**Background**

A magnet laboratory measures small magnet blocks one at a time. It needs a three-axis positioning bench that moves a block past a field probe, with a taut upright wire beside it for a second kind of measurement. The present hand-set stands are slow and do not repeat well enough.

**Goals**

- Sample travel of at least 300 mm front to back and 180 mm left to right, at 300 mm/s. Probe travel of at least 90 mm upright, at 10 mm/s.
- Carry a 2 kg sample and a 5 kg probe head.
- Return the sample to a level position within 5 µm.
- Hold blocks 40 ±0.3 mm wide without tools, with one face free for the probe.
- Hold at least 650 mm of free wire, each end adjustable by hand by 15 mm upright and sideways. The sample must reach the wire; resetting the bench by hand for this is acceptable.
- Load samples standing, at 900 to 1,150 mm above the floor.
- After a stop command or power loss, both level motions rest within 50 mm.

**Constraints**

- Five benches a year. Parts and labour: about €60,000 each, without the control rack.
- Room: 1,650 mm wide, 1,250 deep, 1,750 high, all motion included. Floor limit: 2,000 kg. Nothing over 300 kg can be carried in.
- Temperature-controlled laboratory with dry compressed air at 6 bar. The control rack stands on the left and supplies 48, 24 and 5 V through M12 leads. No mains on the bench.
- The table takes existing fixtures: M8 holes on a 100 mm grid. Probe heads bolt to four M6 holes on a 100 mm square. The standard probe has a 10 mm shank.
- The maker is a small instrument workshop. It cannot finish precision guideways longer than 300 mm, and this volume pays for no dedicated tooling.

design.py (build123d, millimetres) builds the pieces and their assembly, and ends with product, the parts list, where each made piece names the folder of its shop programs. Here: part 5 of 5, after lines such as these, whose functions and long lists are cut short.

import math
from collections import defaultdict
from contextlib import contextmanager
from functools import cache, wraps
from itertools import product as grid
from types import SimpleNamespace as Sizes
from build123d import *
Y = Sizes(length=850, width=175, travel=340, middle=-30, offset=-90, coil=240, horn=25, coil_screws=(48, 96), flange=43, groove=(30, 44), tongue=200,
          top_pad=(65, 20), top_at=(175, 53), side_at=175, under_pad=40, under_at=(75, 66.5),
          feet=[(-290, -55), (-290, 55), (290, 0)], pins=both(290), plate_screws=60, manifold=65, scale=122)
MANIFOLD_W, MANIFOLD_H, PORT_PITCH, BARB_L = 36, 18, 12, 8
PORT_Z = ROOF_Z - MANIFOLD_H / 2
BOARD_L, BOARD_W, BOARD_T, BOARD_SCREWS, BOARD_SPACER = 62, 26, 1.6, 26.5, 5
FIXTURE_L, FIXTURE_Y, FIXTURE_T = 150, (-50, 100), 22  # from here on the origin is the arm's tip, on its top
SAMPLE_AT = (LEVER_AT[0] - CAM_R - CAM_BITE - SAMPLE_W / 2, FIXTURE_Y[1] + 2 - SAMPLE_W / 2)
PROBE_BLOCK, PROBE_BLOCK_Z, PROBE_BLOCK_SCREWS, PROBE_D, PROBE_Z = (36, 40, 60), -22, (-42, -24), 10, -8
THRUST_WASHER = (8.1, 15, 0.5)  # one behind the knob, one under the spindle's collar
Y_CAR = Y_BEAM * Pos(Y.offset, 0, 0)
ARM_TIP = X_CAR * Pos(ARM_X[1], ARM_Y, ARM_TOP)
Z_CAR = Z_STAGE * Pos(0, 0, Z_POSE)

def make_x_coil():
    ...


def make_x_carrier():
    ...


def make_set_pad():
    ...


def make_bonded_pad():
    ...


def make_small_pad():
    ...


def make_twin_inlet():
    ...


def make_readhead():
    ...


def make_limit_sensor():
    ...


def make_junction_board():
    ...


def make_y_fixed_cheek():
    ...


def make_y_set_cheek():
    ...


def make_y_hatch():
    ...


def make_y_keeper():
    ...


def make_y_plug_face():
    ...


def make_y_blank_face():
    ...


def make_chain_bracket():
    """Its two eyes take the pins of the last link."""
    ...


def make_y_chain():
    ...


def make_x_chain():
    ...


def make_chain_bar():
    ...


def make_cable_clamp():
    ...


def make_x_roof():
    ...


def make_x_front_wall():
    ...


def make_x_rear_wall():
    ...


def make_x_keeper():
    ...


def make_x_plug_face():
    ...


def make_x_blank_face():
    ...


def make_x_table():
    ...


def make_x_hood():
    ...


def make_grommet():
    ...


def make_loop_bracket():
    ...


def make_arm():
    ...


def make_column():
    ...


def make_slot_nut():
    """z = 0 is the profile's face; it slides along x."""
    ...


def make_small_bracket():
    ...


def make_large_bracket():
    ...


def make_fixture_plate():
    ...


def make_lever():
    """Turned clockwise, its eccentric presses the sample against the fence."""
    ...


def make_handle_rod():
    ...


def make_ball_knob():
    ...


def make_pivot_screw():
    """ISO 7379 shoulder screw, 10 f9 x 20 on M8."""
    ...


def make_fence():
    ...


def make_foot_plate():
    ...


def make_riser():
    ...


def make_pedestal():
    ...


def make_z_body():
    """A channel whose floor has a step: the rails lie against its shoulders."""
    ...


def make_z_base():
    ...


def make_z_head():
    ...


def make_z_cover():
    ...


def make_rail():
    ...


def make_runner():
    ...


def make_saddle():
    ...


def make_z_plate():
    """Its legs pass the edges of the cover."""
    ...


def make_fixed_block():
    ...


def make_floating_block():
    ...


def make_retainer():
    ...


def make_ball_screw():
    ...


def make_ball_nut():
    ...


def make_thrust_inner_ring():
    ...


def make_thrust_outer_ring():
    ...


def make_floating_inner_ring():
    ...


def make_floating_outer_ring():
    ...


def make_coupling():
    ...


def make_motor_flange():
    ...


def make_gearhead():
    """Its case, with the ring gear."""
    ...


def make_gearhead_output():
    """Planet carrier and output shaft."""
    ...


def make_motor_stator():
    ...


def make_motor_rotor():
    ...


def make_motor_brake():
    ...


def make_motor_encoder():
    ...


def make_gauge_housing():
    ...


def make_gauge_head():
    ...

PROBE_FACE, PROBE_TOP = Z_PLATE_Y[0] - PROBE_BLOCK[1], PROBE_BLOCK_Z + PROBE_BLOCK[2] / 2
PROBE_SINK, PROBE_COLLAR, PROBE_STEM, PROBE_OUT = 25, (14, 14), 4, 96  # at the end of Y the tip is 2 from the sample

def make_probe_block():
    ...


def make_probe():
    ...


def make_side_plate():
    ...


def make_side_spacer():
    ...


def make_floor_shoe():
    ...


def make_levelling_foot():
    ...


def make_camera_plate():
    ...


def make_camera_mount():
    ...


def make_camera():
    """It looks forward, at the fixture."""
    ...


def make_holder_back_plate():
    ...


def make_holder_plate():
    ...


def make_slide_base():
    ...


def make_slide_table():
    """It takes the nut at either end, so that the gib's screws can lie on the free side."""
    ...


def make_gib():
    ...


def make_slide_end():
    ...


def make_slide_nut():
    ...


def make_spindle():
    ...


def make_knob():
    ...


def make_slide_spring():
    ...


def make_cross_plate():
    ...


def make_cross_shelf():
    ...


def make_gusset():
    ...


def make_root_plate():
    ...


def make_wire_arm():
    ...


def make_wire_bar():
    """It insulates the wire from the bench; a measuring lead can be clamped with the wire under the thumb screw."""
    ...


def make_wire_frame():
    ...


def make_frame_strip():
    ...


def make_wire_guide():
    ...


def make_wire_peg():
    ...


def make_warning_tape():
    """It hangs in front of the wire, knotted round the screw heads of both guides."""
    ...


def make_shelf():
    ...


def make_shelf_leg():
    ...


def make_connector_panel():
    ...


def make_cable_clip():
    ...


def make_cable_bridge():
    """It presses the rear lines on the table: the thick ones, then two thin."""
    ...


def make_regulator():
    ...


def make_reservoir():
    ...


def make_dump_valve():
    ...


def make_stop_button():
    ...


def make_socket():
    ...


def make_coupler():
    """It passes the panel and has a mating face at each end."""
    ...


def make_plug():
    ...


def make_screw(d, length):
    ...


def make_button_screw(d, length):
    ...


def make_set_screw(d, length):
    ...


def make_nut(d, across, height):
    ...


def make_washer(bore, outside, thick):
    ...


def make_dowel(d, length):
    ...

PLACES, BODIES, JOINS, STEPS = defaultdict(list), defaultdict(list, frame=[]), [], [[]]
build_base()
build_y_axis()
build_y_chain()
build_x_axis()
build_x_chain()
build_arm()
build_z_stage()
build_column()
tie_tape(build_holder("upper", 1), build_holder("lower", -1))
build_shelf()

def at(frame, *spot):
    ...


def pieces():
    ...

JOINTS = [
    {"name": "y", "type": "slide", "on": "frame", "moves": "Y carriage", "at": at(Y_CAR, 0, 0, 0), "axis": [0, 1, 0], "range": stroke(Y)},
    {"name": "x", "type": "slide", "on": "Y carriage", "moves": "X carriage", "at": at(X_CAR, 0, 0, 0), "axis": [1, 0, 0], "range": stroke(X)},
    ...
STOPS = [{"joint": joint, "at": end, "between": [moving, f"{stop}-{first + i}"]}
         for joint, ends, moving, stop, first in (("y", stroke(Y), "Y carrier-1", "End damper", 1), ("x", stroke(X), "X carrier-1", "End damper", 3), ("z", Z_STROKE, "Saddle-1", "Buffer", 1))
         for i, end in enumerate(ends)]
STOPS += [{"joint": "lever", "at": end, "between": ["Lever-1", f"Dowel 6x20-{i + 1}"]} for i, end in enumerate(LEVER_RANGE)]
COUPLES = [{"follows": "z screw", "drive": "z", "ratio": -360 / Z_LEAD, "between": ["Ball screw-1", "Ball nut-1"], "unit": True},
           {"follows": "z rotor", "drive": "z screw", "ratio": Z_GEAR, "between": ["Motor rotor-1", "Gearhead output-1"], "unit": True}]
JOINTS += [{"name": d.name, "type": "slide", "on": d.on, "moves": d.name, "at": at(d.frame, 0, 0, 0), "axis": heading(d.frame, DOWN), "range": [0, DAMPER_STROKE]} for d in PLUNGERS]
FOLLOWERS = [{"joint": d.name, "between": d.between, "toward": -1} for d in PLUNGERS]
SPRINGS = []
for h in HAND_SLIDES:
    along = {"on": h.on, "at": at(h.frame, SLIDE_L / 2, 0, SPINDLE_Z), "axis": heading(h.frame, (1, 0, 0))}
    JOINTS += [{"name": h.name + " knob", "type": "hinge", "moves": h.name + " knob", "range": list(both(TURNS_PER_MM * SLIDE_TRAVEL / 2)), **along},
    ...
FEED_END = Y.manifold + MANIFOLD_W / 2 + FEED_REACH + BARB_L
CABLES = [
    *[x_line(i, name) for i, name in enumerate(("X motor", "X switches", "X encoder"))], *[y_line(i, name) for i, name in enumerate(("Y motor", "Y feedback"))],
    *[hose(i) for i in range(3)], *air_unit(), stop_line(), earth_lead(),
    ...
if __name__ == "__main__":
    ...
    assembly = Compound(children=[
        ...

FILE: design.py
        *[place * make_y_fixed_cheek() for place in PLACES["Y fixed cheek"]],  # Y fixed cheek
        *[place * make_bonded_pad() for place in PLACES["Bonded pad"]],  # Bonded pad
        *[place * make_y_keeper() for place in PLACES["Y keeper"]],  # Y keeper
        *[place * make_y_set_cheek() for place in PLACES["Y set cheek"]],  # Y set cheek
        *[place * make_set_pad() for place in PLACES["Set pad"]],  # Set pad
        *[place * make_readhead() for place in PLACES["Readhead"]],  # Readhead
        *[place * make_limit_sensor() for place in PLACES["Limit sensor"]],  # Limit sensor
        *[place * make_y_hatch() for place in PLACES["Y hatch"]],  # Y hatch
        *[place * make_washer(3.2, 6, BOARD_SPACER) for place in PLACES["Board spacer"]],  # Board spacer
        *[place * make_junction_board() for place in PLACES["Junction board"]],  # Junction board
        *[place * make_y_plug_face() for place in PLACES["Y plug face"]],  # Y plug face
        *[place * make_y_blank_face() for place in PLACES["Y blank face"]],  # Y blank face
        *[place * make_socket() for place in PLACES["Socket"]],  # Socket
        *[place * make_socket() for place in PLACES["Motor socket"]],  # Motor socket
        *[place * make_socket() for place in PLACES["Drive socket"]],  # Drive socket
        *[place * make_plug() for place in PLACES["White plug"]],  # White plug
        *[place * make_plug() for place in PLACES["White motor plug"]],  # White motor plug
        *[place * make_x_roof() for place in PLACES["X roof"]],  # X roof
        *[place * make_x_carrier() for place in PLACES["X carrier"]],  # X carrier
        *[place * make_x_coil() for place in PLACES["X coil"]],  # X coil
        *[place * make_x_front_wall() for place in PLACES["X front wall"]],  # X front wall
        *[place * make_x_keeper() for place in PLACES["X keeper"]],  # X keeper
        *[place * make_small_pad() for place in PLACES["Small pad"]],  # Small pad
        *[place * make_x_rear_wall() for place in PLACES["X rear wall"]],  # X rear wall
        *[place * make_twin_inlet() for place in PLACES["Twin inlet"]],  # Twin inlet
        *[place * make_x_plug_face() for place in PLACES["X plug face"]],  # X plug face
        *[place * make_x_blank_face() for place in PLACES["X blank face"]],  # X blank face
        *[place * make_plug() for place in PLACES["Plug"]],  # Plug
        *[place * make_plug() for place in PLACES["Motor plug"]],  # Motor plug
        *[place * make_plug() for place in PLACES["Drive plug"]],  # Drive plug
        *[place * make_plug() for place in PLACES["Stop plug"]],  # Stop plug
        *[place * make_plug() for place in PLACES["Data plug"]],  # Data plug
        *[place * make_x_table() for place in PLACES["X table"]],  # X table
        *[place * make_x_hood() for place in PLACES["X hood"]],  # X hood
        *[place * make_grommet() for place in PLACES["Grommet"]],  # Grommet
        *[place * make_cable_clamp() for place in PLACES["Cable clamp"]],  # Cable clamp
        *[place * make_loop_bracket() for place in PLACES["Loop bracket"]],  # Loop bracket
        *[place * make_y_chain() for place in PLACES["Y chain"]],  # Y chain
        *[place * make_x_chain() for place in PLACES["X chain"]],  # X chain
        *[place * make_chain_bracket() for place in PLACES["Chain bracket"]],  # Chain bracket
        *[place * make_chain_bar() for place in PLACES["Chain bar"]],  # Chain bar
        *[place * make_arm() for place in PLACES["Arm"]],  # Arm
        *[place * make_slot_nut() for place in PLACES["Slot nut"]],  # Slot nut
        *[place * make_small_bracket() for place in PLACES["Small bracket"]],  # Small bracket
        *[place * make_fixture_plate() for place in PLACES["Fixture plate"]],  # Fixture plate
        *[place * make_fence() for place in PLACES["Fence"]],  # Fence
        *[place * make_lever() for place in PLACES["Lever"]],  # Lever
        *[place * make_handle_rod() for place in PLACES["Handle rod"]],  # Handle rod
        *[place * make_ball_knob() for place in PLACES["Ball knob"]],  # Ball knob
        *[place * make_washer(10.5, 20, 0.5) for place in PLACES["Wave washer"]],  # Wave washer
        *[place * make_pivot_screw() for place in PLACES["Pivot screw"]],  # Pivot screw
        *[place * make_foot_plate() for place in PLACES["Foot plate"]],  # Foot plate
        *[place * make_riser() for place in PLACES["Riser"]],  # Riser
        *[place * make_pedestal() for place in PLACES["Pedestal"]],  # Pedestal
        *[place * make_washer(6.4, 12, 1.6) for place in PLACES["Brass washer"]],  # Brass washer
        *[place * make_screw(6, 40) for place in PLACES["Brass screw"]],  # Brass screw
        *[place * make_z_body() for place in PLACES["Z body"]],  # Z body
        *[place * make_rail() for place in PLACES["Rail"]],  # Rail
        *[place * make_floating_block() for place in PLACES["Floating block"]],  # Floating block
        *[place * make_floating_outer_ring() for place in PLACES["Floating outer ring"]],  # Floating outer ring
        *[place * make_floating_inner_ring() for place in PLACES["Floating inner ring"]],  # Floating inner ring
        *[place * make_runner() for place in PLACES["Runner"]],  # Runner
        *[place * make_saddle() for place in PLACES["Saddle"]],  # Saddle
        *[place * make_ball_screw() for place in PLACES["Ball screw"]],  # Ball screw
        *[place * make_ball_nut() for place in PLACES["Ball nut"]],  # Ball nut
        *[place * make_fixed_block() for place in PLACES["Fixed block"]],  # Fixed block
        *[place * make_thrust_outer_ring() for place in PLACES["Thrust outer ring"]],  # Thrust outer ring
        *[place * make_thrust_inner_ring() for place in PLACES["Thrust inner ring"]],  # Thrust inner ring
        *[place * make_nut(8, 13, 4) for place in PLACES["Locknut"]],  # Locknut
        *[place * make_retainer() for place in PLACES["Retainer"]],  # Retainer
        *[place * make_z_head() for place in PLACES["Z head"]],  # Z head
        *[place * make_motor_flange() for place in PLACES["Motor flange"]],  # Motor flange
        *[place * make_gearhead() for place in PLACES["Gearhead"]],  # Gearhead
        *[place * make_gearhead_output() for place in PLACES["Gearhead output"]],  # Gearhead output
        *[place * make_motor_stator() for place in PLACES["Motor stator"]],  # Motor stator
        *[place * make_motor_rotor() for place in PLACES["Motor rotor"]],  # Motor rotor
        *[place * make_motor_brake() for place in PLACES["Motor brake"]],  # Motor brake
        *[place * make_motor_encoder() for place in PLACES["Motor encoder"]],  # Motor encoder
        *[place * make_coupling() for place in PLACES["Coupling"]],  # Coupling
        *[place * make_plug() for place in PLACES["Steel plug"]],  # Steel plug
        *[place * make_z_base() for place in PLACES["Z base"]],  # Z base
        *[place * make_z_cover() for place in PLACES["Z cover"]],  # Z cover
        *[place * make_z_plate() for place in PLACES["Z plate"]],  # Z plate
        *[place * make_probe_block() for place in PLACES["Probe block"]],  # Probe block
        *[place * make_probe() for place in PLACES["Probe"]],  # Probe
        *[place * make_gauge_housing() for place in PLACES["Gauge housing"]],  # Gauge housing
        *[place * make_gauge_head() for place in PLACES["Gauge head"]],  # Gauge head
        *[place * make_side_spacer() for place in PLACES["Side spacer"]],  # Side spacer
        *[place * make_side_plate() for place in PLACES["Side plate"]],  # Side plate
        *[place * make_floor_shoe() for place in PLACES["Floor shoe"]],  # Floor shoe
        *[place * make_column() for place in PLACES["Column"]],  # Column
        *[place * make_levelling_foot() for place in PLACES["Levelling foot"]],  # Levelling foot
        *[place * make_large_bracket() for place in PLACES["Large bracket"]],  # Large bracket
        *[place * make_camera_plate() for place in PLACES["Camera plate"]],  # Camera plate
        *[place * make_camera_mount() for place in PLACES["Camera mount"]],  # Camera mount
        *[place * make_camera() for place in PLACES["Camera"]],  # Camera
        *[place * make_holder_back_plate() for place in PLACES["Holder back plate"]],  # Holder back plate
        *[place * make_holder_plate() for place in PLACES["Holder plate"]],  # Holder plate
        *[place * make_slide_base() for place in PLACES["Slide base"]],  # Slide base
        *[place * make_slide_spring() for place in PLACES["Slide spring"]],  # Slide spring
        *[place * make_slide_table() for place in PLACES["Slide table"]],  # Slide table
        *[place * make_gib() for place in PLACES["Gib"]],  # Gib
        *[place * make_slide_nut() for place in PLACES["Slide nut"]],  # Slide nut
        *[place * make_spindle() for place in PLACES["Spindle"]],  # Spindle
        *[place * make_slide_end() for place in PLACES["Black slide end"]],  # Black slide end
        *[place * make_washer(*THRUST_WASHER) for place in PLACES["Thrust washer"]],  # Thrust washer
        *[place * make_knob() for place in PLACES["Knob"]],  # Knob
        *[place * make_cross_plate() for place in PLACES["Cross plate"]],  # Cross plate
        *[place * make_slide_end() for place in PLACES["Bright slide end"]],  # Bright slide end
        *[place * make_cross_shelf() for place in PLACES["Cross shelf"]],  # Cross shelf
        *[place * make_gusset() for place in PLACES["Gusset"]],  # Gusset
        *[place * make_root_plate() for place in PLACES["Root plate"]],  # Root plate
        *[place * make_wire_arm() for place in PLACES["Wire arm"]],  # Wire arm
        *[place * make_wire_frame() for place in PLACES["Wire frame"]],  # Wire frame
        *[place * make_wire_bar() for place in PLACES["Wire bar"]],  # Wire bar
        *[place * make_frame_strip() for place in PLACES["Frame strip"]],  # Frame strip
        *[place * make_wire_guide() for place in PLACES["Wire guide"]],  # Wire guide
        *[place * make_wire_peg() for place in PLACES["Wire peg"]],  # Wire peg
        *[place * make_warning_tape() for place in PLACES["Warning tape"]],  # Warning tape
        *[place * make_shelf() for place in PLACES["Shelf"]],  # Shelf
        *[place * make_shelf_leg() for place in PLACES["Shelf leg"]],  # Shelf leg
        *[place * make_connector_panel() for place in PLACES["Connector panel"]],  # Connector panel
        *[place * make_coupler() for place in PLACES["Motor coupler"]],  # Motor coupler
        *[place * make_coupler() for place in PLACES["Drive coupler"]],  # Drive coupler
        *[place * make_coupler() for place in PLACES["Signal coupler"]],  # Signal coupler
        *[place * make_coupler() for place in PLACES["Stop coupler"]],  # Stop coupler
        *[place * make_coupler() for place in PLACES["Data coupler"]],  # Data coupler
        *[place * make_regulator() for place in PLACES["Air regulator"]],  # Air regulator
        *[place * make_reservoir() for place in PLACES["Air reservoir"]],  # Air reservoir
        *[place * make_dump_valve() for place in PLACES["Dump valve"]],  # Dump valve
        *[place * make_stop_button() for place in PLACES["Stop button"]],  # Stop button
        *[place * make_cable_clip() for place in PLACES["Cable clip"]],  # Cable clip
        *[place * make_cable_bridge() for place in PLACES["Cable bridge"]],  # Cable bridge
        *[place * make_button_screw(3, 6) for place in PLACES["Button screw M3x6"]],  # Button screw M3x6
        *[place * make_button_screw(3, 20) for place in PLACES["Button screw M3x20"]],  # Button screw M3x20
        *[place * make_button_screw(3, 30) for place in PLACES["Button screw M3x30"]],  # Button screw M3x30
        *[place * make_button_screw(4, 8) for place in PLACES["Button screw M4x8"]],  # Button screw M4x8
        *[place * make_dowel(4, 16) for place in PLACES["Dowel 4x16"]],  # Dowel 4x16
        *[place * make_dowel(6, 16) for place in PLACES["Dowel 6x16"]],  # Dowel 6x16
        *[place * make_dowel(6, 20) for place in PLACES["Dowel 6x20"]],  # Dowel 6x20
        *[place * make_dowel(8, 24) for place in PLACES["Dowel 8x24"]],  # Dowel 8x24
        *[place * make_dowel(8, 40) for place in PLACES["Dowel 8x40"]],  # Dowel 8x40
        *[place * make_screw(3, 8) for place in PLACES["Screw M3x8"]],  # Screw M3x8
        *[place * make_screw(3, 10) for place in PLACES["Screw M3x10"]],  # Screw M3x10
        *[place * make_screw(3, 12) for place in PLACES["Screw M3x12"]],  # Screw M3x12
        *[place * make_screw(3, 16) for place in PLACES["Screw M3x16"]],  # Screw M3x16
        *[place * make_screw(3, 25) for place in PLACES["Screw M3x25"]],  # Screw M3x25
        *[place * make_screw(3, 40) for place in PLACES["Screw M3x40"]],  # Screw M3x40
        *[place * make_screw(4, 10) for place in PLACES["Screw M4x10"]],  # Screw M4x10
        *[place * make_screw(4, 12) for place in PLACES["Screw M4x12"]],  # Screw M4x12
        *[place * make_screw(4, 16) for place in PLACES["Screw M4x16"]],  # Screw M4x16
        *[place * make_screw(4, 20) for place in PLACES["Screw M4x20"]],  # Screw M4x20
        *[place * make_screw(4, 25) for place in PLACES["Screw M4x25"]],  # Screw M4x25
        *[place * make_screw(5, 10) for place in PLACES["Screw M5x10"]],  # Screw M5x10
        *[place * make_screw(5, 12) for place in PLACES["Screw M5x12"]],  # Screw M5x12
        *[place * make_screw(5, 16) for place in PLACES["Screw M5x16"]],  # Screw M5x16
        *[place * make_screw(5, 20) for place in PLACES["Screw M5x20"]],  # Screw M5x20
        *[place * make_screw(5, 25) for place in PLACES["Screw M5x25"]],  # Screw M5x25
        *[place * make_screw(5, 30) for place in PLACES["Screw M5x30"]],  # Screw M5x30
        *[place * make_screw(5, 40) for place in PLACES["Screw M5x40"]],  # Screw M5x40
        *[place * make_screw(6, 16) for place in PLACES["Screw M6x16"]],  # Screw M6x16
        *[place * make_screw(6, 25) for place in PLACES["Screw M6x25"]],  # Screw M6x25
        *[place * make_screw(6, 30) for place in PLACES["Screw M6x30"]],  # Screw M6x30
        *[place * make_screw(6, 40) for place in PLACES["Screw M6x40"]],  # Screw M6x40
        *[place * make_screw(8, 16) for place in PLACES["Screw M8x16"]],  # Screw M8x16
        *[place * make_screw(8, 20) for place in PLACES["Screw M8x20"]],  # Screw M8x20
        *[place * make_screw(8, 25) for place in PLACES["Screw M8x25"]],  # Screw M8x25
        *[place * make_screw(8, 30) for place in PLACES["Screw M8x30"]],  # Screw M8x30
        *[place * make_screw(8, 40) for place in PLACES["Screw M8x40"]],  # Screw M8x40
        *[place * make_screw(12, 55) for place in PLACES["Screw M12x55"]],  # Screw M12x55
        *[place * make_set_screw(4, 6) for place in PLACES["Set screw M4x6"]],  # Set screw M4x6
        *[place * make_set_screw(4, 12) for place in PLACES["Set screw M4x12"]],  # Set screw M4x12
        *[place * make_set_screw(8, 30) for place in PLACES["Set screw M8x30"]],  # Set screw M8x30
    ])

    product = {
        "name": "Cartesian positioning bench on granite air slides",
        "yearly": 5,
        "pieces": pieces(),
        "bodies": dict(BODIES),
        "joins": JOINS,
        "joints": JOINTS,
        "stops": STOPS,
        "couples": COUPLES,
        "followers": FOLLOWERS,
        "springs": SPRINGS,
        "slings": [["Warning tape-1", "upper shift", "lower shift"], ["Y chain-1", "frame", "Y carriage"], ["X chain-1", "Y carriage", "X carriage"]],
        "drives": [{"joint": "y", "by": ["Y magnet track-1", "Y coil-1"], "rated": 125, "peak": 450, "speed": 300},
                   {"joint": "x", "by": ["X magnet track-1", "X coil-1"], "rated": 70, "peak": 270, "speed": 300},
                   # 0.4 Nm, 0.5 Nm peak, on a lead of 2 mm at 85%; 3,000 rpm at the motor
                   {"joint": "z", "by": ["Motor stator-1", "Motor rotor-1"], "rated": 1060, "peak": 1330, "speed": 10, "brake": True}],
        "tools": [{"on": "Fixture plate-1", "at": at(ARM_TIP, *SAMPLE_AT, FIXTURE_T), "payload_kg": 2},
                  {"on": "Z plate-1", "at": at(Z_CAR, 0, PROBE_FACE - PROBE_OUT, PROBE_Z), "payload_kg": 5}],
        "cables": CABLES,
        "order": STEPS[0],
        "show": [{"move": {"lever": 60, "z": -25}, "seconds": 0.6}, {"move": {"lever": 36}, "seconds": 0.3}, {"move": {"x": -113, "y": 218, "z": 20}, "seconds": 1.3},
                 {"move": {"x": -65}, "seconds": 0.6}, {"move": {"z": 60}, "seconds": 0.6}, {"move": {"x": -113}, "seconds": 0.6},
                 {"move": {"x": 60, "y": -95, "z": 30}, "seconds": 1.5}, {"move": {"x": 0, "y": 0, "z": 0, "lever": 0}, "seconds": 0.7}],
        "spec": {"grams": 1805000, "volts": 48,
                 "loads": [{"on": "Fixture plate-1", "newtons": 20, "way": [0, 0, -1], "at": at(ARM_TIP, *SAMPLE_AT, FIXTURE_T)}],
                 "flows": [{"of": "air", "bar": 5, "bore": 2, "in": at(Y_CAR, 0, FEED_END - 1, PORT_Z),
                            "out": at(Y_CAR, MANIFOLD_W / 2 + BARB_L - 1, Y.manifold, PORT_Z)}]},
    }
